**Background**

A regional education authority buys robotics equipment by tender for its technical schools. Students fit their own controller, sensors and servos to a small tracked rover chassis with two driven tracks, then program it. The present chassis wear out within a school year, and damaged tracks cannot be put right in class. The authority wants 1,000 chassis a year.

**Goals**

- Carry 3 kg on a level deck, over level indoor floors, and turn on the spot with it.
- Reach at least 0.35 m/s.
- Run on 12 V and take no more than 12 W in steady straight running.
- Report the travel of each track in steps of 0.25 mm or finer.
- Let students repair a damaged track with hand tools.

**Constraints**

- Storage tray: 290 mm long, 250 mm wide. Deck no higher than 120 mm above the floor.
- Mass up to 1.4 kg without battery.
- At least 15 mm of ground clearance, for cables and door strips.
- Battery, supplied by the schools: 105 × 34 × 24 mm, 0.2 kg, carried inside the chassis.
- The deck accepts a standard servo (body 40 × 20 mm, holes 49.5 × 10 mm) and a micro servo (body 23 × 12 mm, holes 29 mm apart).
- The schools' drivers give 2 A per motor and take a keyed six-way plug of 2.0 mm pitch.
- Dry rooms, with dust and daily handling. No sharp edges.
- Works cost up to €110 per chassis, without battery and controller.

The maker is a small metalworking firm with welding, milling, powder coating, presses, lathes, tube bending, laser cutting and folding. Regular suppliers provide castings, extrusions, mouldings, printed parts, wire parts, circuit boards and catalogue components.

---

**What 45 N on two tracks asks for**

At the limits, 1.4 kg of chassis, 0.2 kg of battery and 3 kg of payload weigh 45 N. I allow 10% of that as track drag: 4.5 N, or 2.25 N a track. Turning on the spot is harder, because the tracks must scrub sideways. That case sizes the motors. For the wheels I take 15 N each, twice an even share among six on the floor.

**One raised sprocket, one lifted wheel**

The motor could drive an end wheel at floor level. Its shaft would then stand 27 mm up. A 37 mm gearbox with its shaft 7 mm off centre would hang 1.5 mm from the floor, or 15.5 mm if turned over, which leaves no margin on clearance. The gearbox shaft would also carry part of the rover. I raise the sprocket to 70 mm, where it takes only track pull.

Three wheels a side stand on the floor over 126 mm. A fourth, at the rear, is lifted by 23 mm. Lifting a matching wheel at the front as well, with the same floor contact, would make the track about 300 mm long, and the tray allows 290.

**Motors in line, battery ahead of them**

From gearbox face to encoder magnet each motor takes 53 mm. Two lie tail to tail in the 118 mm between the side plates, so both sprockets share one axis. With 40 mm tracks the rover is 220 mm wide.

The battery could lie over the motors, but their tops are at 81.5 mm. A 2 mm shelf, the 24 mm pack and 27 mm for a servo would put the deck at about 134 mm. Ahead of the motors, the shelf's top is at 57 mm and the deck at 108 mm.

**Torque, speed and counting**

A 15-tooth sprocket at 10 mm pitch moves 150 mm of track a turn, an effective radius of 23.9 mm. Straight running needs 2.25 N × 23.9 mm = 0.05 N m. In a turn, with friction of 0.5 and a mean wheel distance of 42 mm from the middle wheel, each track needs 0.5 × 45 × 42 / 180 = 5.3 N. With drag that makes 7.5 N, or 0.18 N m.

The bought 12 V, 1:30 gearmotor gives 0.13 N m at its rated 170 rpm and about 0.45 N m stalled. It runs straight with ease and turns as short-time duty. A stalled motor takes about 1.8 A, close to the driver's 2 A.

A stall pulls 19 N on the track, 31 mm out from the gearbox face. That is 0.59 N m on a 6 mm shaft, or 28 MPa. I specify output shafts on ball bearings.

A 14-pole magnet on the sprocket shaft would give 28 counts a turn, or 5.4 mm each. On the armature the gearing makes it 840 counts, or 0.18 mm. Two Hall latches on a small round board read it.

**A track that students can mend**

A rubber belt is quiet and grips well, but one tear scraps it. I choose 54 hinged links a side. At 108,000 links a year, one injection mould is soon paid for. Black acetal runs dry on steel pins.

Each link has two holes for the sprocket teeth, a cleat over the hinge and two horns inside. The halves of the mould part on the plane of the pins, and slides core the pin holes from both sides. The headed stainless pin is knurled only under its head. It grips one outer knuckle and is free in all the others. I estimate that it holds 40 N and that a hand punch drives it out with under 150 N; both are to be tested.

The track wraps only 40° of the sprocket, so one or two teeth on each disc carry. Their flanks stand 3° off square to the link, less than the angle of friction, so pull does not lift the knuckle out.

**Wheels from flat discs**

Turned or moulded wheels would do, but two 2 mm aluminium discs on three brass pillars need only a blanking die and a reamer. At 16,000 discs a year the die pays. The discs stand 12 mm apart, so their rims roll inside the tooth holes and the horns run between them with 0.4 mm a side. Each disc holds a flanged 6 × 10 × 3 bearing.

The 4,000 sprocket discs come in two kinds and are laser cut. Pillars 17 mm long set them at the rows of tooth holes. A turned 6061 hub drives the inner disc by a flat and clamps the outer one with an M4 screw.

Sprung wheels would soften shocks. They would also add arms, pivots and springs at eight places, and the cost aim rules that out. Each wheel turns on a fixed 303 stainless axle.

**A frame of 2 mm sheet**

A moulded tub would load its large tool onto only 1,000 pieces a year. Laser-cut, folded sheet needs no tool of its own. In 5052 aluminium the frame sheet weighs about 0.26 kg. In steel of the same thickness it would be 0.76 kg, and the chassis would pass 1.4 kg.

Two side plates carry everything. The deck, the battery bracket with its two corner brackets, and a rear cross member join them. A 15 N wheel load, 29 mm out, puts 435 N mm into the plate. Over just the 12 mm width of the axle's foot that is 54 MPa, against a yield near 190. Even half the rover's weight on one wheel, 22.5 N, gives only 82 MPa.

The deck keeps about 44 mm of sheet on its centre line between the openings. With 30 N at mid-span over 102 mm, that gives 26 MPa.

**Taking up slack at the tail**

The rear axle slides 12 mm in a slot. A new track is taut with the axle near 112.5 mm behind the sprocket, which leaves about 8 mm for wear. That takes up about 15 mm of track, more than a link, so a worn track can lose one.

A stalled motor can pull this wheel forward with 36 N. At 2.5 N m the M4 screw clamps with about 3.1 kN. The 12 mm foot spreads this over 52 mm² beside the slot, or 60 MPa. Under the 9 mm washer inside it is about 125 MPa, still below yield. A flange under the slot stiffens the tail and holds the cross member. I estimate 50 to 60 MPa in the plate there, to be tested.

**Leads, assembly and service**

Six wires leave each encoder board: two for the motor, two for sensor supply, two for signals. A tie holds them to the motor, and they end in the schools' plug. Two on the right are drawn looping up to 14 mm above the deck and must be rerouted below it.

Each side is built on the bench: motor, sprocket, wheels, then the track, closed by its last pin and tightened while the rear screw is in the open. The battery bracket and cross member join the sides, which are squared on a flat table. The deck goes on last with six screws. Pressed-in nuts leave no loose nut inside. Later, an L-shaped key reaches the rear axle screw from the open tail.

**Check against the brief**

- **Payload:** 3 kg met by calculation for level running, at 0.05 N m. Turning on the spot needs 0.18 N m against 0.13 rated, so only short turns are shown; motor heating is to be worked out and tested, and a stronger motor chosen if it fails.
- **Speed:** met, 0.43 m/s at rated torque, over 0.35.
- **Supply:** met, 2 × 12 V × 0.47 A = 11.3 W at rated load, plus 0.2 W for the encoders, under 12 W. Turns take more.
- **Travel steps:** met, 0.18 mm, under 0.25.
- **Track repair:** to be tested with the pins.
- **Tray:** met, 247 mm long with a new track, 255 mm with the rear axle fully back, and 220 mm wide, within 290 × 250.
- **Deck height:** met, 108 mm, under 120.
- **Mass:** about 1.2 kg of the 1.4 by estimate, to be weighed.
- **Clearance:** met, 19.5 mm against 15, with the wheels at their lowest between links.
- **Battery and servos:** met for the pack (space 110 mm across, 49 mm high), the micro servo (opening 24 × 12.5 mm) and the standard servo's opening (42 × 20.5 mm) and holes. No strap holds the pack yet; one must be added. Over the pack, a standard servo may reach only 27 mm below its lugs, so deeper ones do not fit there. The schools must be asked for the depth; the deck can rise 12 mm.
- **Driver and plug:** plug met. The driver's 2 A leaves little over the estimated 1.8 A at stall, so this is to be tested. Reversing draws more, so the driver must limit it.
- **Dry rooms and handling:** dust met, with shielded bearings. Sheet edges are still modelled square, so their drawings must call for deburring. There are no seals against water.
- **Life:** beyond a school year not shown; hinge and tooth wear must be worked out and tested.
- **Cost:** not costed, so the €110 stays open until all pieces are priced. Rigid axles, one link mould, one wheel-disc die and untooled sheet serve it.

The price of rigid axles is shock. By the sum above, the plate yields at a wheel load of about 50 N, so a laden rover must not drop off steps. Daily handling brings knocks too, so the plate must be stiffened at the axles before release. There is no brake; only gear friction and a driver that shorts the motors hold it.

design.py (build123d, millimetres) builds the pieces and their assembly, and ends with product, the parts list, where each made piece names the folder of its shop programs. Its other words: bodies: what moves as one, the first standing still; joins: how the copies of a body hold; joints: a tree, each at 0 in the pose drawn; loops: pins that close a linkage; couples: gears, screws, belts and cables; rolls: how it runs on the floor; cables: drawn only; order: each copy with the way it comes from, and how far; show: about six seconds of the product at work; along: threaded on before the wire is fixed; carries: the load of its use; yearly: how many are made in a year; spec: the ratings, loads, sizes and flows of such a product; drives: what moves each axis; tools: tool points with their payload; tolerances: datums, sizes and fits that matter, by piece. Part 1 of 2:

FILE: design.py
"""WALI tracked rover base. X runs from nose to tail, the left track is at -Y, Z is up from the floor."""
import math
from functools import cache

from build123d import *


# Sheet metal
SHEET = 2
BEND_R = 2
BEND_OUT = BEND_R + SHEET
M3_CLEAR = 3.4
M4_CLEAR = 4.5
CLINCH_HOLE = 4.2  # for an M3 clinch nut
SIDE_OUT = 61  # outer face of a side plate
SIDE_IN = SIDE_OUT - SHEET
DECK_TOP = 108
DECK_UNDER = DECK_TOP - SHEET

# Track
PITCH = 10  # from pin to pin in a pulled track
LINKS = 54
TRACK_Y = 90  # middle of a track
TRACK_W = 40
ROW_Y = 9.5  # tooth holes and sprocket discs, each side of the track's middle
TOOTH_HOLE_W = 3
KNUCKLE_R = 1.9
LINK_GAP = 0.2
LEADING_KNUCKLES = [(-13, -6), (-1.8, 1.8), (6, 13)]  # from and to across the link; they turn on the pin
HINGE_HALF = 17  # the trailing knuckles fill the rest of the hinge line, and hold the pin
SHOE_TOP = 0.2
EDGE_PAD = (6.7, 2)  # along and across: the ends of a shoe widen, and leave a slit for the pin's head
CLEAT_W = 2.2
CLEAT_TOP = 3.1
CLEAT_R = 0.5
RIB_W = 0.9
RIB_TOP = 1.6
RIB_YS = (2.3, ROW_Y - (TOOTH_HOLE_W + RIB_W) / 2, ROW_Y + (TOOTH_HOLE_W + RIB_W) / 2, 16.5)
HORN_GAP = 0.4  # to each disc of a wheel
HORN_ROOT = (4.4, 1.6)
HORN_TIP = (1.8, 0.9)
HORN_LEAN = 0.25  # of the tip toward the middle: the lead-in between the discs
HORN_H = 4.5
PIN_D = 1.5
PIN_FREE = 1.7  # bore of the leading knuckles
PIN_SNUG = 1.56  # bore of the trailing knuckles: the shank slides through them
PIN_SNUG_LIMITS = [-0.045, 0.045]
PIN_MOUTH = 0.3
HINGE_PLAY = (PIN_FREE - PIN_D) / 2  # a pull draws the pin against the wall of the leading bore
BORE_PITCH = PITCH - HINGE_PLAY  # so the bores of a link lie closer than the pins
PIN_L = 33.5
PIN_HEAD = (2.8, 0.8)
PIN_HEAD_R = 0.3
PIN_POINT = (0.9, 0.8)  # diameter of the tip, length
PIN_KNURL = (1.65, 2.5)  # over the crests, length; they alone grip, in the outer knuckle, and a hand punch drives any pin out
PIN_KNURL_LIMITS = [0, 0.035]
PIN_KNURL_LEAD = 0.2

# Wheels
WHEEL_D = 43
WHEEL_WINDOW = (15.25, 5.5, 78)  # middle radius, width, degrees between the round ends
WHEEL_PILLAR_R = 9
SPOKES = 3
PILLAR_AF = 5
PILLAR_THREAD = 6
WHEEL_PILLAR_L = 12  # the rims stand inside the rows of tooth holes, and roll on the solid lanes beside the horns
WHEEL_FACE = WHEEL_PILLAR_L / 2 + SHEET
HORN_Y = (WHEEL_PILLAR_L - HORN_ROOT[1]) / 2 - HORN_GAP
BEARING_BORE, BEARING_D, BEARING_W = 6, 10, 3  # MF106ZZ
BEARING_FLANGE = (11.2, 0.6)
BEARING_GAP = (7.6, 8.4)  # the inner ring's outside, the outer ring's inside
BEARING_SEAT = 9.99  # the middle of 10 N7
AXLE_D = 8
AXLE_FOOT = (12, 8)  # diameter, length; it spreads the clamping force and the wheel's moment on the side plate
JOURNAL_D = 5.98
END_PLAY = 0.5
AXLE_SHOULDER = TRACK_Y - WHEEL_FACE - BEARING_FLANGE[1] - SIDE_OUT
AXLE_L = AXLE_SHOULDER + 2 * (WHEEL_FACE + BEARING_FLANGE[1]) + END_PLAY
THREAD_PITCH = {3: 0.5, 4: 0.7}
TAPPED = {3: (7, 2.5, 9), 4: (9, 3.3, 11.5)}  # blind threads: depth, drill, depth of the drill
EDGE_BREAK = 0.3
MOUTH = 0.15
ROLLING_R = WHEEL_D / 2 + KNUCKLE_R
WRAP_R = math.hypot(ROLLING_R, PITCH / 2)  # the pins of a link that lies flat on a wheel
AXLE_Z = WRAP_R + CLEAT_TOP  # the wheels sink to ROLLING_R on a straight run and rise again with each link; drawn at the top
ROAD_WHEEL_XS = (-74, -25, 52)
REAR_SLOT = (114.5, 50)  # the rear axle slides in a slot to set the slack, and its screw clamps it there
REAR_TRAVEL = 12  # more than two links of track: 4 forward to close a new track, 8 rearward for 2.8% of shrinkage and wear
WHEEL_TURNS = (60, 10, 5, 0)

# Sprocket
SPROCKET = (0, 70)
TEETH = 15
TOOTH_ANGLE = 360 / TEETH
PITCH_R = PITCH / (2 * math.sin(math.pi / TEETH))
SPROCKET_D = 53
TOOTH_SEAT_R = 2.05
TOOTH_FLANK = 15  # degrees between the foot of a flank and the middle of its gap: nearly square to the link, so that a pull lifts no knuckle
TOOTH_FLANK_R, TOOTH_FLANK_ARC = 8, 35  # radius, degrees: it clears the knuckle that swings in about the seat before
SPROCKET_WINDOW = (16, 5, 76)
SPROCKET_PILLAR_R = 10.5
SPROCKET_PILLAR_L = 2 * ROW_Y - SHEET
SPROCKET_FACE = ROW_Y + SHEET / 2
INNER_DISC_BORE = 10.2
INNER_DISC_FLAT = 4.4  # from the axis
OUTER_DISC_BORE = 6.2
HUB_START = 66
HUB_D = 14
HUB_COLLAR = 13  # ends short of the inner disc
HUB_SHANK_D = 9.95
HUB_FLAT = 4.25  # drives the inner disc
HUB_SHOULDER = TRACK_Y + SPROCKET_PILLAR_L / 2 - HUB_START  # the outer disc is clamped on it
HUB_SPIGOT_D = 5.95
HUB_L = HUB_SHOULDER + SHEET - 0.4  # ends inside the outer disc
HUB_BORE = 6.02
HUB_DRILL, HUB_DRILL_DEPTH = 4.5, 15
SET_SCREW_Z = 6
SET_SCREW_L = 4
SET_SCREW_TURNS = (0, 90)

# 37 mm gearmotor, from its face; the face is the usual one of six M3 holes on a 31 circle
GEARBOX_D, GEARBOX_L = 37, 22
SHAFT_OFFSET = 7
FACE_CIRCLE = 31
FACE_SCREWS = 6
FACE_THREAD = 3.5
BOSS_D, BOSS_H = 12, 6
BOSS_CLEAR = 12.4
SHAFT_D, SHAFT_L = 6, 21
SHAFT_FLAT, SHAFT_FLAT_L = 2.5, 12
HUB_BORE_DEPTH = SIDE_IN + SHAFT_L - HUB_START  # the shaft's end stops on the bore's shoulder: the teeth are in line, and the hub clears the boss
CAN_D, CAN_L = 33, 22
ARMATURE_SHAFT_D = 2
PINION_D = 7.6
RATIO = 30
MOTOR_Z = SPROCKET[1] - SHAFT_OFFSET
CAN_TAIL = SIDE_IN - GEARBOX_L - CAN_L

# Encoder, from the tail of the motor can
TAB_LEAN = 90  # from upright: the socket points to the tail, clear of both servos
TERMINAL_X = 12
TERMINAL_D = 1.5
BOARD_Z = 2.5
BOARD_T = 1.6
BOARD_D = 33
BOARD_TAB = (17, 24)  # width, reach
BOARD_BORE = 4
TERMINAL_HOLE = 1.7
HALL_R = 7
MAGNET_Z = 6.3
MAGNET_D, MAGNET_T = 18, 3
WAYS, WAY_PITCH = 6, 2  # JST PH
SOCKET_PIN_Y = 17.5
SOCKET_PIN_HOLE = 0.75
SOCKET = (13.9, 7.6, 4.8)  # JST S6B-PH-K
SOCKET_MOUTH = SOCKET_PIN_Y + 6.25
PLUG_NOSE = (12.8, 4.8, 3.6)  # JST PHR-6
PLUG_GRIP = (13.8, 2, 4.5)
PLUG_PINCH = 0.04  # friction lock
WIRE_D = 1
WIRE_LAY = 1.1  # side by side under the tie
TIE = (2.5, 1)  # width, thickness
TIE_HEAD = (4.5, 3.5, 4.5)
TIE_Z = -12
WIRE_COLOURS = ("#6b5a20", "#20386e", "#3fb582", "#e0e8e0", "#181818", "#7e1c18")  # motor minus, 5 V, B, A, ground, motor plus

# Side plate: corners as (x, z, radius)
FLANGE_ROOT = DECK_UNDER - BEND_OUT
FLANGE_EDGE = 46
FLANGE_SPANS = [(-90, -59), (-16, 32)]
DECK_SCREW_XS = (-73, -7, 25)
DECK_SCREW_Y = 51
FOOT_ROOT = 41.5  # a flange under the rear slot stiffens the tail and carries the rear cross member
FOOT_SPAN = (82, 128)
FOOT_RELIEF = (2.5, 1.5)  # width, depth
SIDE_OUTLINE = [
    (FLANGE_SPANS[1][1], FLANGE_ROOT, 0), (-109, FLANGE_ROOT, 2), (-104, 92, 2), (-42, 81.5, 3), (-40, 72, 2), (-75, 72, 3), (-80, 62, 2),
    (-91, 60.5, 3), (-97, 43, 8), (-95, 32, 4), (-84, 29, 4), (-79, 20, 5), (-69, 20, 5),
    (-58, 36, 4), (-42, 36, 4), (-31, 20, 5), (68, 20, 10), (FOOT_SPAN[0] - FOOT_RELIEF[0], FOOT_ROOT + FOOT_RELIEF[1], 1),
    (FOOT_SPAN[0], FOOT_ROOT + FOOT_RELIEF[1], 1), (FOOT_SPAN[0], FOOT_ROOT, 0), (FOOT_SPAN[1], FOOT_ROOT, 0), (FOOT_SPAN[1], 56, 8), (40, 82, 5),
    (28, 94.5, 1.5), (34.5, 96, 1.5),
]
SIDE_WINDOWS = [
    [(-96, 97.5, 1), (-74, 97.5, 2), (-68, 89.5, 1.5), (-96, 94.5, 1)],
    [(-69, 97.5, 2), (-45, 97.5, 3), (-34, 85, 2), (-62, 89.5, 3)],
    [(-35, 97.5, 2), (8, 97.5, 3), (19, 85.5, 2), (-25, 85.5, 3)],
    [(-81, 55, 2), (-57, 55, 2), (-68, 43, 3), (-81, 43, 2)],
    [(28, 72, 3), (64, 62, 3), (56, 40, 3), (28, 40, 3)],
]
SIDE_SPARE_HOLES = [(-101, 96.3), (-87, 56), (23, 96)]

# Deck: corners of the half at +Y as (x, y, radius)
DECK_HALF = 56
TAIL_X = 33  # where the bend begins
TAIL_ANGLE = 52
TAIL_L = 45
TAIL_CORNER_R = 3
TAIL_PORT = (28, 11, 9)  # down the tail, from the middle, diameter
DECK_EDGE = [(-87, 7, 1.5), (-93, 7, 1), (-93, 52, 1.5), (-89, DECK_HALF, 1.5), (-59, DECK_HALF, 1), (-56, 49, 2), (-18, 49, 2),
             (-15, DECK_HALF, 1), (TAIL_X, DECK_HALF, 0)]
DECK_WINDOW = [(-27, 19, 2), (23, 19, 2), (23, 28, 4), (9, 40, 5), (-21, 40, 4), (-27, 36, 3)]
DECK_PORT = (-47, 29, 20)  # x, y, diameter
DECK_SLOT = (-86, 27.5, 4, 27)  # x, y, length, width
DECK_HATCH = (-71.5, 28.5, 8, 17)
DECK_HOLE_XS, DECK_HOLE_Y = (-79, -67.5), 9
SERVO_X = -34.5
SERVO_OPENING = (42, 20.5)  # standard servo, holes 49.5 x 10
SERVO_HOLES = (49.5, 5, 3)  # along, across, diameter
MICRO_X = 13
MICRO_OPENING = (24, 12.5)  # 9 g micro servo, holes 29 apart
MICRO_HOLES = (29, 2.2)

# Battery bracket and its corner brackets
SHELF_TOP = 57  # a 3S pack of 105 x 34 x 24 lies flat behind the front screws, and under a standard servo
SHELF_X = -56.5
SHELF_FRONT, SHELF_BACK = -23.5, 21  # from SHELF_X
SHELF_HALF = 54.5
SHELF_NOTCH = (6, 13)  # depth, half width
SHELF_WINDOW = (1, 25, 22, 26)  # x, y, length, width
SHELF_SPARE_HOLES = [(-9, 0), (-6.5, 42), (10, 42)]
SHELF_SCREW_X = 16.5
SHELF_SCREW_YS = (35, 49)
FLUSH_HEAD = (6, 0.2)  # DIN 7991 M3, diameter and rim: the two rear screws lie under the battery
FLUSH_HOLE, COUNTERSINK = 3.7, 6.4
CORNER_L = 42
CORNER_REACH = 30  # inner end of the bracket's fingers
CORNER_GAP = (24, 45)  # between the fingers: its length, and where it ends
CORNER_TOP = 71
CORNER_SCREW_X, CORNER_SCREW_Z = 11, 65.5  # screw and driver pass above and below the front run of the track
CORNER_CHAMFER = 6

# Rear cross member
REAR_X = 100
REAR_TOP = FOOT_ROOT - BEND_OUT
REAR_L = 34
REAR_HALF = 56
REAR_SCREW_X = 11
REAR_HOLES = (30, 3, 8)  # spacing, count, diameter

# Fasteners: head diameter, head height, key
CAP_HEADS = {3: (5.5, 3, 2.5), 4: (7, 4, 3)}
M3_SCREW_L, M4_SCREW_L, MOTOR_SCREW_L = 6, 8, 5
CLINCH_NUT = (6.3, 1.5, 0.9)  # diameter, height, shank
M4_WASHER = (4.3, 9, 0.8)
WHEEL_WASHER = (3.2, 7, 0.5)  # it meets the bearing's inner ring only

UP = (Align.CENTER, Align.CENTER, Align.MIN)
DOWN = (Align.CENTER, Align.CENTER, Align.MAX)
SIDES = {"left": -1, "right": 1}


def rounded(corners):
    """A face through corners (x, y, radius)."""
    with BuildSketch() as face:
        with BuildLine():
            Polyline([c[:2] for c in corners], close=True)
        make_face()
        for x, y, radius in corners:
            if radius:
                fillet(face.vertices().sort_by_distance((x, y, 0))[0], radius)
    outline = face.sketch.face()
    return outline if outline.normal_at().Z > 0 else -outline


def both_sides(x, y):
    return [(x, y), (x, -y)]


def bend(plane, width, angle=90):
    """A bend that begins on the plane's origin, on the inner face: X runs on along the sheet, Y points to the bend's axis, Z along it."""
    with BuildPart() as curve:
        with BuildSketch(Plane(plane.origin, x_dir=plane.y_dir, z_dir=plane.x_dir)):
            Rectangle(SHEET, width, align=(Align.MAX, Align.CENTER))
        revolve(axis=Axis(plane.origin + plane.y_dir * BEND_R, plane.z_dir), revolution_arc=angle)
    return curve.part


# Frame

def motor_screw_places():
    """On the gearbox face, about the output shaft."""
    turns = [2 * math.pi * k / FACE_SCREWS for k in range(FACE_SCREWS)]
    return [(FACE_CIRCLE / 2 * math.cos(t), FACE_CIRCLE / 2 * math.sin(t) - SHAFT_OFFSET) for t in turns]


def side_screw_places():
    return [(SHELF_X + s * CORNER_SCREW_X, CORNER_SCREW_Z) for s in (-1, 1)]


def side_web():
    web_outline, windows = rounded(SIDE_OUTLINE), [rounded(w) for w in SIDE_WINDOWS]
    with BuildSketch() as web:
        add(web_outline)
        add(windows, mode=Mode.SUBTRACT)
        with Locations(*SIDE_SPARE_HOLES, *side_screw_places()):
            Circle(M3_CLEAR / 2, mode=Mode.SUBTRACT)
        with Locations(*[(x, AXLE_Z) for x in ROAD_WHEEL_XS]):
            Circle(M4_CLEAR / 2, mode=Mode.SUBTRACT)
        with Locations(REAR_SLOT):
            SlotCenterToCenter(REAR_TRAVEL, M4_CLEAR, mode=Mode.SUBTRACT)
        with Locations(SPROCKET):
            Circle(BOSS_CLEAR / 2, mode=Mode.SUBTRACT)
            with Locations(*motor_screw_places()):
                Circle(M3_CLEAR / 2, mode=Mode.SUBTRACT)
    return web.sketch


def side_flanges(spans, hole_xs, hole_d):
    """Tabs that are folded inward, with Y from the end of their bend."""
    reach = SIDE_OUT - BEND_OUT - FLANGE_EDGE
    tabs = [rounded([(a, 0, 0), (b, 0, 0), (b, reach, 2), (a, reach, 2)]) for a, b in spans]
    with BuildSketch() as flanges:
        add(tabs)
        with Locations(*[(x, SIDE_OUT - BEND_OUT - DECK_SCREW_Y) for x in hole_xs]):
            Circle(hole_d / 2, mode=Mode.SUBTRACT)
    return flanges.sketch


def deck_flanges():
    return side_flanges(FLANGE_SPANS, DECK_SCREW_XS, CLINCH_HOLE)


def foot_flange():
    return side_flanges([FOOT_SPAN], [REAR_X + s * REAR_SCREW_X for s in (-1, 1)], M3_CLEAR)


def make_right_side_plate():
    """Lies on its outer face, with the flanges up."""
    web, flanges, foot = side_web(), deck_flanges(), foot_flange()
    folds = [*[(span, FLANGE_ROOT, 1) for span in FLANGE_SPANS], (FOOT_SPAN, FOOT_ROOT, -1)]
    bends = [bend(Plane(((a + b) / 2, root, SHEET), x_dir=(0, way, 0), z_dir=(way, 0, 0)), b - a) for (a, b), root, way in folds]
    with BuildPart() as plate:
        extrude(web, SHEET)
        add(bends)
        for tabs, top in ((flanges, DECK_UNDER), (foot, REAR_TOP + SHEET)):
            extrude(Plane((0, top, BEND_OUT), x_dir=(1, 0, 0), z_dir=(0, -1, 0)) * tabs, SHEET)
    return plate.part


def make_left_side_plate():
    right = make_right_side_plate()
    with BuildPart() as plate:
        add(right)
        mirror(about=Plane.XY, mode=Mode.REPLACE)
    return plate.part


def deck_top():
    outline = rounded([(x, -y, r) for x, y, r in DECK_EDGE] + DECK_EDGE[::-1])
    windows = [rounded([(x, s * y, r) for x, y, r in DECK_WINDOW]) for s in (-1, 1)]
    with BuildSketch() as top:
        add(outline)
        add(windows, mode=Mode.SUBTRACT)
        with Locations(*both_sides(*DECK_PORT[:2])):
            Circle(DECK_PORT[2] / 2, mode=Mode.SUBTRACT)
        for x, y, length, width in (DECK_SLOT, DECK_HATCH):
            with Locations(*both_sides(x, y)):
                RectangleRounded(length, width, 1.5, mode=Mode.SUBTRACT)
        with Locations(*[p for x in DECK_HOLE_XS for p in both_sides(x, DECK_HOLE_Y)], *[p for x in DECK_SCREW_XS for p in both_sides(x, DECK_SCREW_Y)]):
            Circle(M3_CLEAR / 2, mode=Mode.SUBTRACT)
        with Locations((SERVO_X, 0)):
            RectangleRounded(*SERVO_OPENING, 1, mode=Mode.SUBTRACT)
            with GridLocations(SERVO_HOLES[0], SERVO_HOLES[1], 2, 3):
                Circle(SERVO_HOLES[2] / 2, mode=Mode.SUBTRACT)
        with Locations((MICRO_X, 0)):
            RectangleRounded(*MICRO_OPENING, 1, mode=Mode.SUBTRACT)
            with GridLocations(MICRO_HOLES[0], 0, 2, 1):
                Circle(MICRO_HOLES[1] / 2, mode=Mode.SUBTRACT)
    return top.sketch


def deck_tail():
    """With X from the end of the bend."""
    outline = rounded([(0, -DECK_HALF, 0), (TAIL_L, -DECK_HALF, TAIL_CORNER_R), (TAIL_L, DECK_HALF, TAIL_CORNER_R), (0, DECK_HALF, 0)])
    with BuildSketch() as tail:
        add(outline)
        with Locations(*both_sides(*TAIL_PORT[:2])):
            Circle(TAIL_PORT[2] / 2, mode=Mode.SUBTRACT)
    return tail.sketch


def make_deck():
    top, tail = deck_top(), deck_tail()
    fold = bend(Plane((TAIL_X, 0, 0), x_dir=(1, 0, 0), z_dir=(0, 1, 0)), 2 * DECK_HALF, TAIL_ANGLE)
    slope = Plane(Pos(TAIL_X, 0, -BEND_R) * Rot(0, TAIL_ANGLE, 0) * Pos(0, 0, BEND_R))
    with BuildPart() as deck:
        extrude(top, SHEET)
        add(fold)
        extrude(slope * tail, SHEET)
    return deck.part


def shelf_screw_places():
    return [place for y in SHELF_SCREW_YS for place in both_sides(-SHELF_SCREW_X, y)]


def flush_screw_places():
    return both_sides(SHELF_SCREW_X, SHELF_SCREW_YS[1])


def shelf_plate():
    depth, half = SHELF_NOTCH
    edge = [(SHELF_FRONT + depth, half - 1, 1.5), (SHELF_FRONT, half + 1, 1.5), (SHELF_FRONT, SHELF_HALF, 2), (SHELF_BACK, SHELF_HALF, 2)]
    outline = rounded([(x, -y, r) for x, y, r in edge] + edge[::-1])
    with BuildSketch() as plate:
        add(outline)
        with Locations(*both_sides(*SHELF_WINDOW[:2])):
            RectangleRounded(*SHELF_WINDOW[2:], 4, mode=Mode.SUBTRACT)
        with Locations(*shelf_screw_places(), *flush_screw_places(), *sorted({p for x, y in SHELF_SPARE_HOLES for p in both_sides(x, y)})):
            Circle(M3_CLEAR / 2, mode=Mode.SUBTRACT)
    return plate.sketch


def make_battery_bracket():
    plate = shelf_plate()
    with BuildPart() as bracket:
        extrude(plate, SHEET)
        with Locations(*[(x, y, SHEET) for x, y in flush_screw_places()]):
            CounterSinkHole(FLUSH_HOLE / 2, COUNTERSINK / 2, counter_sink_angle=90)
    return bracket.part


def corner_foot():
    """With Y from the inner face of the side plate."""
    root, tip, gap = -BEND_OUT, CORNER_REACH - SIDE_IN, CORNER_GAP[1] - SIDE_IN
    edge = [(CORNER_GAP[0] / 2, gap, 3), (CORNER_GAP[0] / 2, tip, 2), (CORNER_L / 2, tip, 2), (CORNER_L / 2, root, 0)]
    outline = rounded(edge + [(-x, y, r) for x, y, r in edge[::-1]])
    with BuildSketch() as foot:
        add(outline)
        with Locations(*[(s * SHELF_SCREW_X, y - SIDE_IN) for s in (-1, 1) for y in SHELF_SCREW_YS]):
            Circle(CLINCH_HOLE / 2, mode=Mode.SUBTRACT)
    return foot.sketch


def corner_upright():
    """With Y from the end of the bend."""
    start = SHELF_TOP - SHEET + BEND_R
    high, half = CORNER_TOP - start, CORNER_L / 2
    edge = [(half, 0, 0), (half, high - CORNER_CHAMFER, 2), (half - CORNER_CHAMFER, high, 2)]
    outline = rounded(edge + [(-x, y, r) for x, y, r in edge[::-1]])
    with BuildSketch() as upright:
        add(outline)
        with Locations(*[(s * CORNER_SCREW_X, CORNER_SCREW_Z - start) for s in (-1, 1)]):
            Circle(CLINCH_HOLE / 2, mode=Mode.SUBTRACT)
    return upright.sketch


def make_corner_bracket():
    foot, upright = corner_foot(), corner_upright()
    fold = bend(Plane((0, -BEND_OUT, SHEET), x_dir=(0, 1, 0), z_dir=(1, 0, 0)), CORNER_L)
    with BuildPart() as bracket:
        extrude(foot, SHEET)
        add(fold)
        extrude(Plane((0, 0, BEND_OUT), x_dir=(1, 0, 0), z_dir=(0, -1, 0)) * upright, SHEET)
    return bracket.part


def rear_screw_places():
    return [place for s in (-1, 1) for place in both_sides(s * REAR_SCREW_X, DECK_SCREW_Y)]


def rear_plate():
    with BuildSketch() as plate:
        RectangleRounded(REAR_L, 2 * REAR_HALF, 2)
        with GridLocations(0, REAR_HOLES[0], 1, REAR_HOLES[1]):
            Circle(REAR_HOLES[2] / 2, mode=Mode.SUBTRACT)
        with Locations(*rear_screw_places()):
            Circle(CLINCH_HOLE / 2, mode=Mode.SUBTRACT)
    return plate.sketch


def make_rear_cross_member():
    plate = rear_plate()
    with BuildPart() as member:
        extrude(plate, SHEET)
    return member.part


# Wheels and sprockets

def disc_openings(window, pillar_r):
    """Three curved windows, and a screw hole in line with each spoke; one spoke lies on +Y."""
    radius, width, span = window
    with BuildSketch() as openings:
        with PolarLocations(0, SPOKES, start_angle=-90):
            SlotArc(Edge.make_circle(radius, start_angle=-span / 2, end_angle=span / 2), width)
        with PolarLocations(pillar_r, SPOKES, start_angle=90):
            Circle(M3_CLEAR / 2)
    return openings.sketch


def wheel_plate(bore=BEARING_SEAT):
    openings = disc_openings(WHEEL_WINDOW, WHEEL_PILLAR_R)
    with BuildSketch() as plate:
        Circle(WHEEL_D / 2)
        Circle(bore / 2, mode=Mode.SUBTRACT)
        add(openings, mode=Mode.SUBTRACT)
    return plate.sketch


def make_wheel_disc():
    plate = wheel_plate()
    with BuildPart() as disc:
        extrude(plate, SHEET)
    return disc.part


def tooth_gap():
    """The seat of a knuckle, with round flanks that open toward +X."""
    toward = Vector(0, 1).rotate(Axis.Z, TOOTH_FLANK)
    foot, centre = toward * TOOTH_SEAT_R, toward * (TOOTH_SEAT_R + TOOTH_FLANK_R)
    tip = centre + (foot - centre).rotate(Axis.Z, TOOTH_FLANK_ARC)
    with BuildSketch() as gap:
        with BuildLine():
            ThreePointArc(foot, (-TOOTH_SEAT_R, 0), (foot.X, -foot.Y))
            RadiusArc(tip, foot, TOOTH_FLANK_R)
            Line(tip, (tip.X, -tip.Y))
            RadiusArc((foot.X, -foot.Y), (tip.X, -tip.Y), TOOTH_FLANK_R)
        make_face()
    return gap.sketch


def sprocket_plate(bore_d, flat=None):
    gap, openings = tooth_gap(), disc_openings(SPROCKET_WINDOW, SPROCKET_PILLAR_R)
    with BuildSketch() as bore:
        Circle(bore_d / 2)
        if flat:
            with Locations((0, flat)):
                Rectangle(bore_d, bore_d, align=(Align.CENTER, Align.MIN), mode=Mode.SUBTRACT)
    with BuildSketch() as plate:
        Circle(SPROCKET_D / 2)
        with PolarLocations(PITCH_R, TEETH, start_angle=90 + TOOTH_ANGLE / 2):
            add(gap, mode=Mode.SUBTRACT)
        add([openings, bore.sketch], mode=Mode.SUBTRACT)
    return plate.sketch


def make_inner_sprocket_disc():
    plate = sprocket_plate(INNER_DISC_BORE, INNER_DISC_FLAT)
    with BuildPart() as disc:
        extrude(plate, SHEET)
    return disc.part


def make_outer_sprocket_disc():
    plate = sprocket_plate(OUTER_DISC_BORE)
    with BuildPart() as disc:
        extrude(plate, SHEET)
    return disc.part


def drill_point(d):
    return d / 2 / math.tan(math.radians(59))


def blind_hole(plane, d, depth, drill, drill_depth):
    """A tapped or bored hole that goes down from the plane, with a chamfered mouth and its drill's point."""
    with BuildPart() as hole:
        with BuildSketch(Plane(plane.origin, x_dir=plane.x_dir, z_dir=-plane.y_dir)):
            Polygon((0, 0), (0, -drill_depth - drill_point(drill)), (drill / 2, -drill_depth), (drill / 2, -depth), (d / 2, -depth),
                    (d / 2, -MOUTH), (d / 2 + MOUTH, 0), align=None)
        revolve(axis=Axis(plane.origin, plane.z_dir))
    return hole.part


def tapped(plane, d):
    return blind_hole(plane, d, *TAPPED[d])


def make_axle():
    holes = [tapped(Plane.XY.offset(AXLE_L), 3), tapped(Plane.YX, 4)]
    with BuildPart() as axle:
        Cylinder(AXLE_FOOT[0] / 2, AXLE_FOOT[1], align=UP)
        Cylinder(AXLE_D / 2, AXLE_SHOULDER, align=UP)
        Cylinder(JOURNAL_D / 2, AXLE_L, align=UP)
        rims = axle.edges().filter_by(GeomType.CIRCLE).group_by(SortBy.RADIUS)
        chamfer([*rims[-1], rims[0].sort_by(Axis.Z)[-1]], EDGE_BREAK)
        add(holes, mode=Mode.SUBTRACT)
    return axle.part


def set_screw_planes():
    """Z points out along each set screw of the hub; the first bears on the shaft's flat."""
    return [Plane(Rot(0, 0, turn) * Pos(0, 0, SET_SCREW_Z) * Rot(-90, 0, 0)) for turn in SET_SCREW_TURNS]


def make_hub():
    holes = [tapped(Plane.XY.offset(HUB_L), 4), blind_hole(Plane.YX, HUB_BORE, HUB_BORE_DEPTH, HUB_DRILL, HUB_DRILL_DEPTH)]
    with BuildPart() as hub:
        Cylinder(HUB_D / 2, HUB_COLLAR, align=UP)
        Cylinder(HUB_SHANK_D / 2, HUB_SHOULDER, align=UP)
        Cylinder(HUB_SPIGOT_D / 2, HUB_L, align=UP)
        rims = hub.edges().filter_by(GeomType.CIRCLE).group_by(Axis.Z)
        chamfer([*rims[0], rims[-2].sort_by(SortBy.RADIUS)[-1], *rims[-1]], EDGE_BREAK)
        with Locations((0, HUB_FLAT, HUB_COLLAR)):
            Box(HUB_D, HUB_D, HUB_L, align=(Align.CENTER, Align.MIN, Align.MIN), mode=Mode.SUBTRACT)
        add(holes, mode=Mode.SUBTRACT)
        with Locations(*set_screw_planes()):
            Cylinder(1.5, HUB_D, align=UP, mode=Mode.SUBTRACT)
    return hub.part


# Track

def trailing_knuckles():
    ends = [-HINGE_HALF, *[y + s * LINK_GAP for span in LEADING_KNUCKLES for y, s in zip(span, (-1, 1))], HINGE_HALF]
    return list(zip(ends[::2], ends[1::2]))


def make_track_link(pin_holes=True):
    """The bores lie along Y at X = 0 and X = BORE_PITCH; +Z is the tread."""
    clear = KNUCKLE_R + LINK_GAP
    shoe_l, shoe_t = BORE_PITCH - 2 * clear, KNUCKLE_R + SHOE_TOP
    with BuildPart() as link:
        with Locations((BORE_PITCH / 2, 0, SHOE_TOP)):
            Box(shoe_l, TRACK_W, shoe_t, align=DOWN)
            with Locations(*both_sides(0, (TRACK_W - EDGE_PAD[1]) / 2)):
                Box(*EDGE_PAD, shoe_t, align=DOWN)
            with Locations(*[(0, s * y) for y in RIB_YS for s in (-1, 1)]):
                Box(shoe_l, RIB_W, RIB_TOP - SHOE_TOP, align=UP)
        for x, toward, knuckles in ((0, 1, LEADING_KNUCKLES), (BORE_PITCH, -1, trailing_knuckles())):
            for a, b in knuckles:
                with Locations((x + toward * clear / 2, (a + b) / 2, SHOE_TOP)):
                    Box(clear, b - a, shoe_t, align=DOWN)
        with Locations(*both_sides(BORE_PITCH / 2, ROW_Y)):
            Box(BORE_PITCH, TOOTH_HOLE_W, BORE_PITCH, mode=Mode.SUBTRACT)
        for x, knuckles in ((0, LEADING_KNUCKLES), (BORE_PITCH, trailing_knuckles())):
            for a, b in knuckles:
                with Locations((x, (a + b) / 2)):
                    Cylinder(KNUCKLE_R, b - a, rotation=(90, 0, 0))
        # The cleat stands on the leading knuckles and bridges those of the link before
        for a, b in LEADING_KNUCKLES:
            with Locations((0, (a + b) / 2)):
                Box(CLEAT_W, b - a, clear, align=UP)
        with Locations((0, 0, clear)):
            Box(CLEAT_W, 2 * HINGE_HALF, CLEAT_TOP - clear, align=UP)
        fillet(link.edges().filter_by(Axis.Y).group_by(Axis.Z)[-1], CLEAT_R)
        # Guide horns run between the discs of the wheels
        for s in (-1, 1):
            for y, depth, size in ((HORN_Y, 0, HORN_ROOT), (HORN_Y - HORN_LEAN, HORN_H, HORN_TIP)):
                with BuildSketch(Plane((BORE_PITCH / 2, s * y, -KNUCKLE_R - depth))):
                    Rectangle(*size)
            loft()
        if pin_holes:
            for x, bore in ((0, PIN_FREE), (BORE_PITCH, PIN_SNUG)):
                with Locations((x, 0)):
                    Cylinder(bore / 2, TRACK_W, rotation=(90, 0, 0), mode=Mode.SUBTRACT)
            mouths = link.edges().filter_by(GeomType.CIRCLE).group_by(SortBy.RADIUS)[1].sort_by(Axis.Y)
            chamfer([mouths[0], mouths[-1]], PIN_MOUTH)
    return link.part


def pin_shank():
    """Radius and height, from the tip up to the head."""
    return [(PIN_POINT[0] / 2, -PIN_L), (PIN_D / 2, PIN_POINT[1] - PIN_L), (PIN_D / 2, -PIN_KNURL[1] - PIN_KNURL_LEAD),
            (PIN_KNURL[0] / 2, -PIN_KNURL[1]), (PIN_KNURL[0] / 2, 0)]


def make_track_pin():
    with BuildPart() as pin:
        with BuildSketch(Plane.XZ):
            Polygon((0, 0), (0, -PIN_L), *pin_shank(), align=None)
        revolve(axis=Axis.Z)
        Cylinder(PIN_HEAD[0] / 2, PIN_HEAD[1], align=UP)
        fillet(pin.edges().sort_by(Axis.Z)[-1], PIN_HEAD_R)
    return pin.part


def track_line(rear_x, lead):
    """The line of the pins, as close points rearward round the wheels, from a tooth gap that is lead degrees ahead of the sprocket's top."""
    circles = [(*SPROCKET, PITCH_R), (rear_x, REAR_SLOT[1], WRAP_R), *[(x, AXLE_Z, WRAP_R) for x in ROAD_WHEEL_XS[::-1]], (*SPROCKET, PITCH_R)]
    leaves = []
    for (x0, z0, r0), (x1, z1, r1) in zip(circles, circles[1:]):
        normal = math.atan2(z1 - z0, x1 - x0) + math.acos((r0 - r1) / math.hypot(x1 - x0, z1 - z0))
        leaves.append(math.pi / 2 - round(math.pi / 2 - normal, 9) % (2 * math.pi))
    turns = [math.radians(90 + lead), *leaves, -2 * math.pi + math.pi / 2 - 0.5]
    return [(x + r * math.cos(t), z + r * math.sin(t)) for (x, z, r), a, b in zip(circles, turns, turns[1:]) for t in (a + (b - a) * k / 200 for k in range(201))]


def pins_along(line):
    """Steps off one pitch after another along the line."""
    pins = [line[0]]
    for a, b in zip(line, line[1:]):
        while math.dist(pins[-1], b) >= PITCH and len(pins) <= LINKS:
            run = math.dist(a, b)
            way, off = [(q - p) / run for p, q in zip(a, b)], [p - q for p, q in zip(a, pins[-1])]
            ahead = off[0] * way[0] + off[1] * way[1]
            step = math.sqrt(ahead ** 2 + PITCH ** 2 - math.hypot(*off) ** 2) - ahead
            pins.append((a[0] + way[0] * step, a[1] + way[1] * step))
    return pins


@cache
def closed_track(lead):
    """Where the rear axle stands in its slot when a new track is just taut, and the pins."""
    slack, tight = REAR_SLOT[0] - REAR_TRAVEL / 2, REAR_SLOT[0] + REAR_TRAVEL / 2
    for _ in range(30):
        rear_x = (slack + tight) / 2
        pins = pins_along(track_line(rear_x, lead))
        slack, tight = (rear_x, tight) if pins[-1][0] > pins[0][0] else (slack, rear_x)
    return rear_x, pins[:LINKS]


def run_track(turn):
    """The pins when the sprocket has turned so far forward."""
    teeth, lead = divmod(turn + TOOTH_ANGLE / 2, TOOTH_ANGLE)
    pins = closed_track(lead)[1]
    return [pins[(k - int(teeth)) % LINKS] for k in range(LINKS)]


def link_turns(pins):
    return [-math.degrees(math.atan2(z1 - z0, x1 - x0)) for (x0, z0), (x1, z1) in zip(pins, pins[1:] + pins[:1])]


def hinge_bends(pins):
    """How far each link is bent inward from the one before."""
    turns = link_turns(pins)
    return [(turns[k] - turns[k - 1] + 180) % 360 - 180 for k in range(LINKS)]


REAR_AXLE_X, TRACK_PINS = closed_track(TOOTH_ANGLE / 2)
WHEELS = [*[(x, AXLE_Z) for x in ROAD_WHEEL_XS], (REAR_AXLE_X, REAR_SLOT[1])]


# Gearmotor and encoder

def make_gearbox():
    """The face is on Z = 0 and the output shaft on the Z axis."""
    with BuildPart() as box:
        with Locations((0, -SHAFT_OFFSET)):
            Cylinder(GEARBOX_D / 2, GEARBOX_L, align=DOWN)
            chamfer(box.edges().filter_by(GeomType.CIRCLE), EDGE_BREAK)
            with Locations((0, 0, -5)):
                Cylinder(GEARBOX_D / 2 - 1.5, GEARBOX_L - 7, align=DOWN, mode=Mode.SUBTRACT)
            with Locations((0, 0, -5)):
                Cylinder(PINION_D / 2 + 0.3, GEARBOX_L, align=DOWN, mode=Mode.SUBTRACT)
        Cylinder(BOSS_D / 2, BOSS_H, align=UP)
        Cylinder(SHAFT_D / 2 + 0.02, 2 * BOSS_H, mode=Mode.SUBTRACT)
        with Locations(*motor_screw_places()):
            Cylinder(1.5, FACE_THREAD + 0.5, align=DOWN, mode=Mode.SUBTRACT)
    return box.part


def make_output_shaft():
    with BuildPart() as shaft:
        with Locations((0, 0, SHAFT_L)):
            Cylinder(SHAFT_D / 2 - 0.005, SHAFT_L + GEARBOX_L - 2.1, align=DOWN)
        chamfer(shaft.edges().sort_by(Axis.Z)[-1], EDGE_BREAK)
        with Locations((0, SHAFT_FLAT, SHAFT_L)):
            Box(SHAFT_D, SHAFT_D, SHAFT_FLAT_L, align=(Align.CENTER, Align.MIN, Align.MAX), mode=Mode.SUBTRACT)
        with Locations((0, 0, -5.1)):
            Cylinder(9, 4, align=DOWN)  # output gear, teeth
    return shaft.part


def make_motor_can():
    """The tail is on Z = 0; can, field magnets, brush cap and the two terminals."""
    with BuildPart() as can:
        Cylinder(CAN_D / 2, CAN_L, align=DOWN)
        fillet(can.edges().filter_by(GeomType.CIRCLE), 1)
        Cylinder(4.5, BOARD_Z, align=UP)
        with Locations((0, 0, -2)):
            Cylinder(11.5, CAN_L - 4, align=DOWN, mode=Mode.SUBTRACT)
        Cylinder(ARMATURE_SHAFT_D / 2 + 0.02, 2 * CAN_L, mode=Mode.SUBTRACT)
        with GridLocations(2 * TERMINAL_X, 0, 2, 1):
            Cylinder(TERMINAL_D / 2, BOARD_Z + BOARD_T + 1.2, align=UP)
    return can.part


def make_armature():
    with BuildPart() as armature:
        with Locations((0, 0, MAGNET_Z + MAGNET_T)):
            Cylinder(ARMATURE_SHAFT_D / 2, MAGNET_Z + MAGNET_T + CAN_L + 1, align=DOWN)
        with Locations((0, 0, -2.1)):
            Cylinder(3, CAN_L - 4.2, align=DOWN)  # commutator
        with Locations((0, 0, -7)):
            Cylinder(11, CAN_L - 10, align=DOWN)  # laminations and windings
        with Locations((0, 0, -CAN_L - 0.5)):
            Cylinder(PINION_D / 2, 6, align=DOWN)  # pinion, teeth
    return armature.part


def socket_pin_xs():
    return [(k - (WAYS - 1) / 2) * WAY_PITCH for k in range(WAYS)]


def board_outline():
    with BuildSketch() as outline:
        Circle(BOARD_D / 2)
        Rectangle(*BOARD_TAB, align=(Align.CENTER, Align.MIN))
        fillet(outline.vertices().filter_by(lambda v: v.Y > 1), 1.5)
    return outline.sketch


def make_encoder_board():
    outline = board_outline()
    with BuildPart() as board:
        extrude(outline, BOARD_T)
        Hole(BOARD_BORE / 2)
        with GridLocations(2 * TERMINAL_X, 0, 2, 1):
            Hole(TERMINAL_HOLE / 2)
        with Locations(*[(x, SOCKET_PIN_Y) for x in socket_pin_xs()]):
            Hole(SOCKET_PIN_HOLE / 2)
    return board.part


def make_socket():
    """Stands on Z = 0 with its mouth on Y = 0."""
    with BuildPart() as socket:
        Box(*SOCKET, align=(Align.CENTER, Align.MAX, Align.MIN))
        with Locations((0, 0, SOCKET[2] / 2)):
            Box(PLUG_NOSE[0] - PLUG_PINCH, *PLUG_NOSE[1:], align=(Align.CENTER, Align.MAX, Align.CENTER), mode=Mode.SUBTRACT)
        with Locations((0, 0, SOCKET[2])):
            Box(8.2, PLUG_NOSE[1], 1, align=(Align.CENTER, Align.MAX, Align.MAX), mode=Mode.SUBTRACT)  # keyway
        with Locations(*[(x, SOCKET_PIN_Y - SOCKET_MOUTH) for x in socket_pin_xs()]):
            Box(0.5, 0.5, 3.4, align=DOWN)
    return socket.part


def make_plug():
    """The nose points to -Y, and the wires leave toward +Y."""
    with BuildPart() as plug:
        Box(*PLUG_NOSE, align=(Align.CENTER, Align.MAX, Align.CENTER))
        Box(*PLUG_GRIP, align=(Align.CENTER, Align.MIN, Align.CENTER))
        Box(8, PLUG_NOSE[1], PLUG_GRIP[2] / 2, align=(Align.CENTER, Align.MAX, Align.MIN))  # key
    return plug.part


def make_cable_tie():
    """Drawn tight round a motor can, over the six wires at +Y."""
    corner = Vector(WAYS * WIRE_LAY / 2, CAN_D / 2 + WIRE_LAY)
    leave = corner.normalized().rotate(Axis.Z, -math.degrees(math.acos(CAN_D / 2 / corner.length))) * CAN_D / 2
    with BuildSketch() as held:
        with BuildLine():
            Polyline(leave, corner, (-corner.X, corner.Y), (-leave.X, leave.Y))
            ThreePointArc((-leave.X, leave.Y), (0, -CAN_D / 2), leave)
        make_face()
    with BuildPart() as tie:
        with BuildSketch():
            offset(held.sketch, TIE[1])
            add(held.sketch, mode=Mode.SUBTRACT)
        extrude(amount=TIE[0] / 2, both=True)
        with Locations((0, -(CAN_D + TIE[1]) / 2)):
            Box(*TIE_HEAD, align=(Align.CENTER, Align.MAX, Align.CENTER))
    return tie.part


# Standard parts

def make_ring(bore, outside, thickness):
    with BuildPart() as ring:
        Cylinder(outside / 2, thickness, align=UP)
        Hole(bore / 2)
    return ring.part


def make_bearing_outer_ring():
    """The flange's outer face is on Z = 0."""
    with BuildPart() as ring:
        Cylinder(BEARING_D / 2, BEARING_W, align=UP)
        Cylinder(BEARING_FLANGE[0] / 2, BEARING_FLANGE[1], align=UP)
        Hole(BEARING_GAP[1] / 2)
        with Locations((0, 0, 0.2)):
            Cylinder(BEARING_GAP[1] / 2, BEARING_W - 0.4, align=UP)  # balls and shields
        Hole(BEARING_GAP[0] / 2 + 0.02)
    return ring.part


def make_pillar(length):
    with BuildPart() as pillar:
        with BuildSketch():
            RegularPolygon(PILLAR_AF / 2, 6, major_radius=False)
            Circle(1.5, mode=Mode.SUBTRACT)  # two blind threads
        extrude(amount=length)
    return pillar.part


def make_cap_screw(d, length):
    head_d, head_h, key = CAP_HEADS[d]
    with BuildPart() as screw:
        Cylinder(head_d / 2, head_h, align=UP)
        Cylinder(d / 2, length, align=DOWN)
        rims = screw.edges().filter_by(GeomType.CIRCLE).sort_by(Axis.Z)
        chamfer([rims[0], rims[-1]], d / 10)
        with BuildSketch(Plane.XY.offset(head_h)):
            RegularPolygon(key / 2, 6, major_radius=False)
        extrude(amount=-0.55 * head_h, mode=Mode.SUBTRACT)
    return screw.part


def make_motor_screw():
    with BuildPart() as screw:
        with BuildSketch(Plane.XZ):
            with BuildLine():
                Polyline((1.2, 1.65), (0, 1.65), (0, -MOTOR_SCREW_L), (1.5, -MOTOR_SCREW_L), (1.5, 0), (2.85, 0), (2.85, 0.25))
                RadiusArc((2.85, 0.25), (1.2, 1.65), -3)
            make_face()
        revolve(axis=Axis.Z)
        with BuildSketch(Plane.XY.offset(1.65)):
            RegularPolygon(1, 6, major_radius=False)
        extrude(amount=-1, mode=Mode.SUBTRACT)
    return screw.part


def make_set_screw():
    with BuildPart() as screw:
        Cylinder(1.5, SET_SCREW_L, align=DOWN)
        chamfer(screw.edges().sort_by(Axis.Z)[0], 0.36)
        with BuildSketch():
            RegularPolygon(0.75, 6, major_radius=False)
        extrude(amount=-1.5, mode=Mode.SUBTRACT)
    return screw.part


def make_flush_screw():
    """The top of the head is on Z = 0."""
    head_r, rim = FLUSH_HEAD[0] / 2, FLUSH_HEAD[1]
    with BuildPart() as screw:
        with BuildSketch(Plane.XZ):
            Polygon((0, 0), (0, -M3_SCREW_L), (1.5, -M3_SCREW_L), (1.5, 1.5 - head_r - rim), (head_r, -rim), (head_r, 0), align=None)
        revolve(axis=Axis.Z)
        with BuildSketch():
            RegularPolygon(1, 6, major_radius=False)
        extrude(amount=-1.2, mode=Mode.SUBTRACT)
    return screw.part


def make_clinch_nut():
    """The body stands on Z = 0, and the shank goes down into the sheet."""
    with BuildPart() as nut:
        Cylinder(CLINCH_NUT[0] / 2, CLINCH_NUT[1], align=UP)
        Cylinder(CLINCH_HOLE / 2, CLINCH_NUT[2], align=DOWN)
        Hole(1.5)
    return nut.part


# Places

FLIP = Rot(0, 180, 0)


def at_side(side, x, z, y):
    """Z points outward on that side, and Y up."""
    return Plane((x, side * y, z), x_dir=(-side, 0, 0), z_dir=(0, side, 0)).location


def at_tail(side):
    """On the tail of a motor can: Z points to the other motor, and Y to the socket."""
    return at_side(side, SPROCKET[0], MOTOR_Z, CAN_TAIL) * Rot(0, 0, side * TAB_LEAN) * FLIP


def at_pillars(middle, radius):
    return [middle * Rot(0, 0, 360 * k / SPOKES) * Pos(0, radius) for k in range(SPOKES)]


def at_faces(middle, offset):
    """Z points away from the middle: inboard, then outboard."""
    return [middle * FLIP * Pos(0, 0, offset), middle * Pos(0, 0, offset)]


def at_link(side, k):
    """On a link's leading pin, with X toward its trailing pin."""
    x, z = TRACK_PINS[k]
    return Pos(x, side * TRACK_Y, z) * Rot(0, link_turns(TRACK_PINS)[k], 0)


def copies(name, first, count=1):
    return [f"{name}-{first + k}" for k in range(count)]

sides = list(SIDES.values())
drives = [at_side(s, *SPROCKET, SIDE_IN) for s in sides]
hubs = [at_side(s, *SPROCKET, HUB_START) for s in sides]
sprockets = [at_side(s, *SPROCKET, TRACK_Y) for s in sides]
tails = [at_tail(s) for s in sides]
mouths = [t * Pos(0, SOCKET_MOUTH, BOARD_Z + BOARD_T) for t in tails]
motor_plugs = [m * Pos(0, 0, SOCKET[2] / 2) for m in mouths]
free_plugs = [Pos(REAR_X, s * REAR_HOLES[0] / 2, REAR_TOP + PLUG_GRIP[2] / 2) * Rot(0, 180, 0) * Rot(0, 0, -90) for s in sides]
axles = [at_side(s, x, z, SIDE_OUT) for s in sides for x, z in WHEELS]
wheels = [at_side(s, x, z, TRACK_Y) * Rot(0, 0, s * turn) for s in sides for (x, z), turn in zip(WHEELS, WHEEL_TURNS)]
bearings = [face * FLIP for w in wheels for face in at_faces(w, WHEEL_FACE + BEARING_FLANGE[1])]
wheel_pillars = [p for w in wheels for p in at_pillars(w, WHEEL_PILLAR_R)]
sprocket_pillars = [p for s in sprockets for p in at_pillars(s, SPROCKET_PILLAR_R)]
disc_screws = [f for p in wheel_pillars for f in at_faces(p, WHEEL_FACE)] + [f for p in sprocket_pillars for f in at_faces(p, SPROCKET_FACE)]
corner_screws = [at_side(s, x, z, SIDE_OUT) for s in sides for x, z in side_screw_places()]
shelf_screws = [Pos(SHELF_X + x, y, SHELF_TOP) for x, y in shelf_screw_places()]
rear_screws = [Pos(REAR_X + x, y, REAR_TOP + SHEET) for x, y in rear_screw_places()]
deck_screws = [Pos(x, s * DECK_SCREW_Y, DECK_TOP) for s in sides for x in DECK_SCREW_XS]
flush_screws = [Pos(SHELF_X + x, y, SHELF_TOP) for x, y in flush_screw_places()]
frame_screws = corner_screws + shelf_screws + rear_screws + deck_screws
clinch_nuts = [p * Pos(0, 0, -2 * SHEET) * FLIP for p in frame_screws + flush_screws]

if __name__ == "__main__":
    corner_bracket, wheel_disc, axle, hub = make_corner_bracket(), make_wheel_disc(), make_axle(), make_hub()
    inner_disc, outer_disc, track_link, track_pin = make_inner_sprocket_disc(), make_outer_sprocket_disc(), make_track_link(), make_track_pin()
    wheel_pillar, sprocket_pillar, cable_tie = make_pillar(WHEEL_PILLAR_L), make_pillar(SPROCKET_PILLAR_L), make_cable_tie()
    gearbox, output_shaft, motor_can, armature = make_gearbox(), make_output_shaft(), make_motor_can(), make_armature()
    board, socket, plug, magnet = make_encoder_board(), make_socket(), make_plug(), make_ring(ARMATURE_SHAFT_D - 0.02, MAGNET_D, MAGNET_T)
    outer_ring, inner_ring = make_bearing_outer_ring(), make_ring(BEARING_BORE, BEARING_GAP[0], BEARING_W)
    m3_screw, m4_screw, flush_screw = make_cap_screw(3, M3_SCREW_L), make_cap_screw(4, M4_SCREW_L), make_flush_screw()
    motor_screw, set_screw, clinch_nut = make_motor_screw(), make_set_screw(), make_clinch_nut()
    washer, wheel_washer = make_ring(*M4_WASHER), make_ring(*WHEEL_WASHER)
    assembly = Compound(children=[
        Location((0, -SIDE_OUT, 0), (90, 0, 0)) * make_left_side_plate(),  # Left side plate-1
        Location((0, SIDE_OUT, 0), (90, 0, 0)) * make_right_side_plate(),  # Right side plate-1
        Location((0, 0, DECK_UNDER)) * make_deck(),  # Deck-1
        Location((SHELF_X, 0, SHELF_TOP - SHEET)) * make_battery_bracket(),  # Battery bracket-1
        *[Location((SHELF_X, s * SIDE_IN, SHELF_TOP - 2 * SHEET), (0, 0, 90 - 90 * s)) * corner_bracket for s in sides],  # Corner bracket
        Location((REAR_X, 0, REAR_TOP - SHEET)) * make_rear_cross_member(),  # Rear cross member-1
        *[p * m3_screw for p in frame_screws],  # Frame screw
        *[p * flush_screw for p in flush_screws],  # Countersunk screw
        *[p * clinch_nut for p in clinch_nuts],  # Clinch nut
        *[p * gearbox for p in drives],  # Gearbox
        *[p * output_shaft for p in drives],  # Output shaft
        *[p * Pos(x, y, SHEET) * motor_screw for p in drives for x, y in motor_screw_places()],  # Motor screw
        *[p * motor_can for p in tails],  # Motor can
        *[p * armature for p in tails],  # Armature
        *[p * Pos(0, 0, BOARD_Z) * board for p in tails],  # Encoder board
        *[p * Pos(0, 0, MAGNET_Z) * magnet for p in tails],  # Encoder magnet
        *[p * socket for p in mouths],  # Socket
        *[p * plug for p in motor_plugs + free_plugs],  # Plug
        *[p * Pos(0, 0, TIE_Z) * cable_tie for p in tails],  # Cable tie
        *[p * hub for p in hubs],  # Hub
        *[p * way.location * Pos(0, 0, seat + SET_SCREW_L) * set_screw for p in hubs for way, seat in zip(set_screw_planes(), (SHAFT_FLAT, SHAFT_D / 2))],  # Set screw
        *[at_faces(p, SPROCKET_PILLAR_L / 2)[0] * inner_disc for p in sprockets],  # Inner sprocket disc
        *[at_faces(p, SPROCKET_PILLAR_L / 2)[1] * outer_disc for p in sprockets],  # Outer sprocket disc
        *[p * Pos(0, 0, -SPROCKET_PILLAR_L / 2) * sprocket_pillar for p in sprocket_pillars],  # Sprocket pillar
        *[p * Pos(0, 0, SPROCKET_FACE) * washer for p in sprockets],  # Hub washer
        *[p * Pos(0, 0, SPROCKET_FACE + M4_WASHER[2]) * m4_screw for p in sprockets],  # Hub screw
        *[p * axle for p in axles],  # Axle
        *[p * Pos(0, 0, -SHEET) * FLIP * washer for p in axles],  # Axle washer
        *[p * Pos(0, 0, -SHEET - M4_WASHER[2]) * FLIP * m4_screw for p in axles],  # Axle screw
        *[p * Pos(0, 0, AXLE_L) * wheel_washer for p in axles],  # Wheel washer
        *[p * Pos(0, 0, AXLE_L + WHEEL_WASHER[2]) * m3_screw for p in axles],  # Wheel screw
        *[face * wheel_disc for p in wheels for face in at_faces(p, WHEEL_PILLAR_L / 2)],  # Wheel disc
        *[p * outer_ring for p in bearings],  # Bearing outer ring
        *[p * inner_ring for p in bearings],  # Bearing inner ring
        *[p * Pos(0, 0, -WHEEL_PILLAR_L / 2) * wheel_pillar for p in wheel_pillars],  # Wheel pillar
        *[p * m3_screw for p in disc_screws],  # Disc screw
        *[at_link(s, k) * Pos(HINGE_PLAY, 0) * track_link for s in sides for k in range(LINKS)],  # Track link
        *[at_side(s, x, z, TRACK_Y + HINGE_HALF) * track_pin for s in sides for x, z in TRACK_PINS],  # Track pin
    ])


# Product

def point(place, x=0, y=0, z=0):
    return [round(v, 3) for v in (place * Pos(x, y, z)).position]


def heading(place, x=0, y=0, z=0):
    return [round(v, 5) for v in (place * Pos(x, y, z)).position - place.position]


def thread(male, d, start, end):
    return {"male": male, "d": d, "pitch": THREAD_PITCH[d], "from": start, "to": end}


def put(names, way, travel=30):
    return {"put": names, "from": way, "travel": travel}


def frame_copies(name, places):
    """The frame screws, or their nuts, at these places."""
    return [f"{name}-{(frame_screws + flush_screws).index(p) + 1}" for p in places]


def on_side(side, places):
    return [p for p in places if p.position.Y * side > 0]


def clinch(sheet, places):
    """The step that presses the nuts for these screws into a sheet; it lists their joins too."""
    nuts = frame_copies("Clinch nut", places)
    joins.extend([nut, sheet, "press"] for nut in nuts)
    return put(nuts, heading(places[0], z=-1), 10)


def bought_pillar(length, grams):
    return {"bought": f"brass hexagon standoff M3 x {length:g}, tapped at both ends", "material": "brass", "finish": "brass", "grams": grams,
            "threads": [thread(False, 3, [0, 0, 0], [0, 0, PILLAR_THREAD]), thread(False, 3, [0, 0, length], [0, 0, length - PILLAR_THREAD])]}


def lead(n):
    """The six wires from a motor's plug, under the tie on its can, to the free plug. On the right the two signal wires bow up through the deck."""
    side, tail, start, end = sides[n], tails[n], motor_plugs[n], free_plugs[n]
    outward, inward, along = heading(tail, y=1), heading(tail, y=-1), heading(tail, z=-1)
    wires = []
    for k, (x, colour) in enumerate(zip(socket_pin_xs(), WIRE_COLOURS)):
        laid, on_can = x * WIRE_LAY / WAY_PITCH, (CAN_D + WIRE_LAY) / 2
        finish = point(end, x, PLUG_GRIP[1])
        tied = [(point(tail, x, 31, 1.5), along), (point(tail, laid, 24, -4), inward), (point(tail, laid, on_can, TIE_Z + 2), along),
                (point(tail, laid, on_can, TIE_Z - 2), along), (point(tail, laid, 23, TIE_Z - 7.5), outward)]
        way = [([50, side * 26 + finish[1] - end.position.Y, 55], [1, -0.3 * side, -0.4])]
        if side > 0 and k in (2, 3):
            bow, rise = 21 + 3 * (k - 2), 33 + 2 * (k - 2)
            way[:0] = [([29, rise, 72], [0, 0, 1]), ([14, rise - 3, 92], [-1, -0.3, 1]), ([7, bow, DECK_TOP], [0, 0, 1]),
                       ([10.5, bow, DECK_TOP + 8 + 2 * k], [1, 0, 0]), ([14, bow, DECK_TOP], [0, 0, -1]), ([27, bow, 78], [1, 0, -1.5])]
        through = [(point(start, x, PLUG_GRIP[1]), outward), *tied, *way, (finish, heading(end, y=-1))]
        wires.append({"d": WIRE_D, "finish": f"{colour} plastic", "through": [["frame", *p] for p in through]})
    return wires


def drive(turn):
    run = turn * TRACK_FEED
    move = {"roll": run} | {wheel: -math.degrees(run / ROLLING_R) for wheel in WHEEL_NAMES}
    for name in SIDES:
        move[f"{name} sprocket"] = -turn
        move |= {f"{name} hinge {k + 1}": bent - DRAWN_BENDS[k] for k, bent in enumerate(hinge_bends(run_track(turn))) if k != FED_LINK}
    return {"move": {joint: round(value, 3) for joint, value in move.items()}, "seconds": SHOW_STEP / SHOW_SPEED, "steady": True}


GEARMOTOR = "brushed DC gear motor 12 V 0.47 A with 37 mm spur gearbox 1:30, 170 rpm, 0.13 N m, output shaft on ball bearings"
BEARING = "flanged ball bearing MF106ZZ 6 x 10 x 3"
PLATE = {"material": "aluminium 5052-H32", "finish": "aluminium"}
DARK = {"finish": "blackened steel"}
WHEEL_NAMES = [f"{side} {wheel} wheel" for side in SIDES for wheel in ("front", "second", "third", "rear")]
Y, Z = [0, 1, 0], [0, 0, 1]

TRACK_FEED = TEETH * PITCH / 360  # mm a degree of the sprocket
FED_LINK = 1  # the link that leaves the sprocket for the straight top run
TOP_RUN = 100
HINGE_RANGE = (-25, 60)  # outward and inward from straight, in a free length of track
DRAWN_BENDS = hinge_bends(TRACK_PINS)
SHOW_TURN, SHOW_STEP, SHOW_SPEED = 240, 6, 80  # degrees of the sprocket, and degrees a second
FIRST_LINK = 7  # the track is closed on its top run
CLOSING_TURN, CLOSING_SLIDE = 45, 10  # the closing link comes from inside the loop, slides up along itself and swings under the next cleat

bodies, joints, joins, couples, loops, order = {"frame": []}, [], [], [], [], []
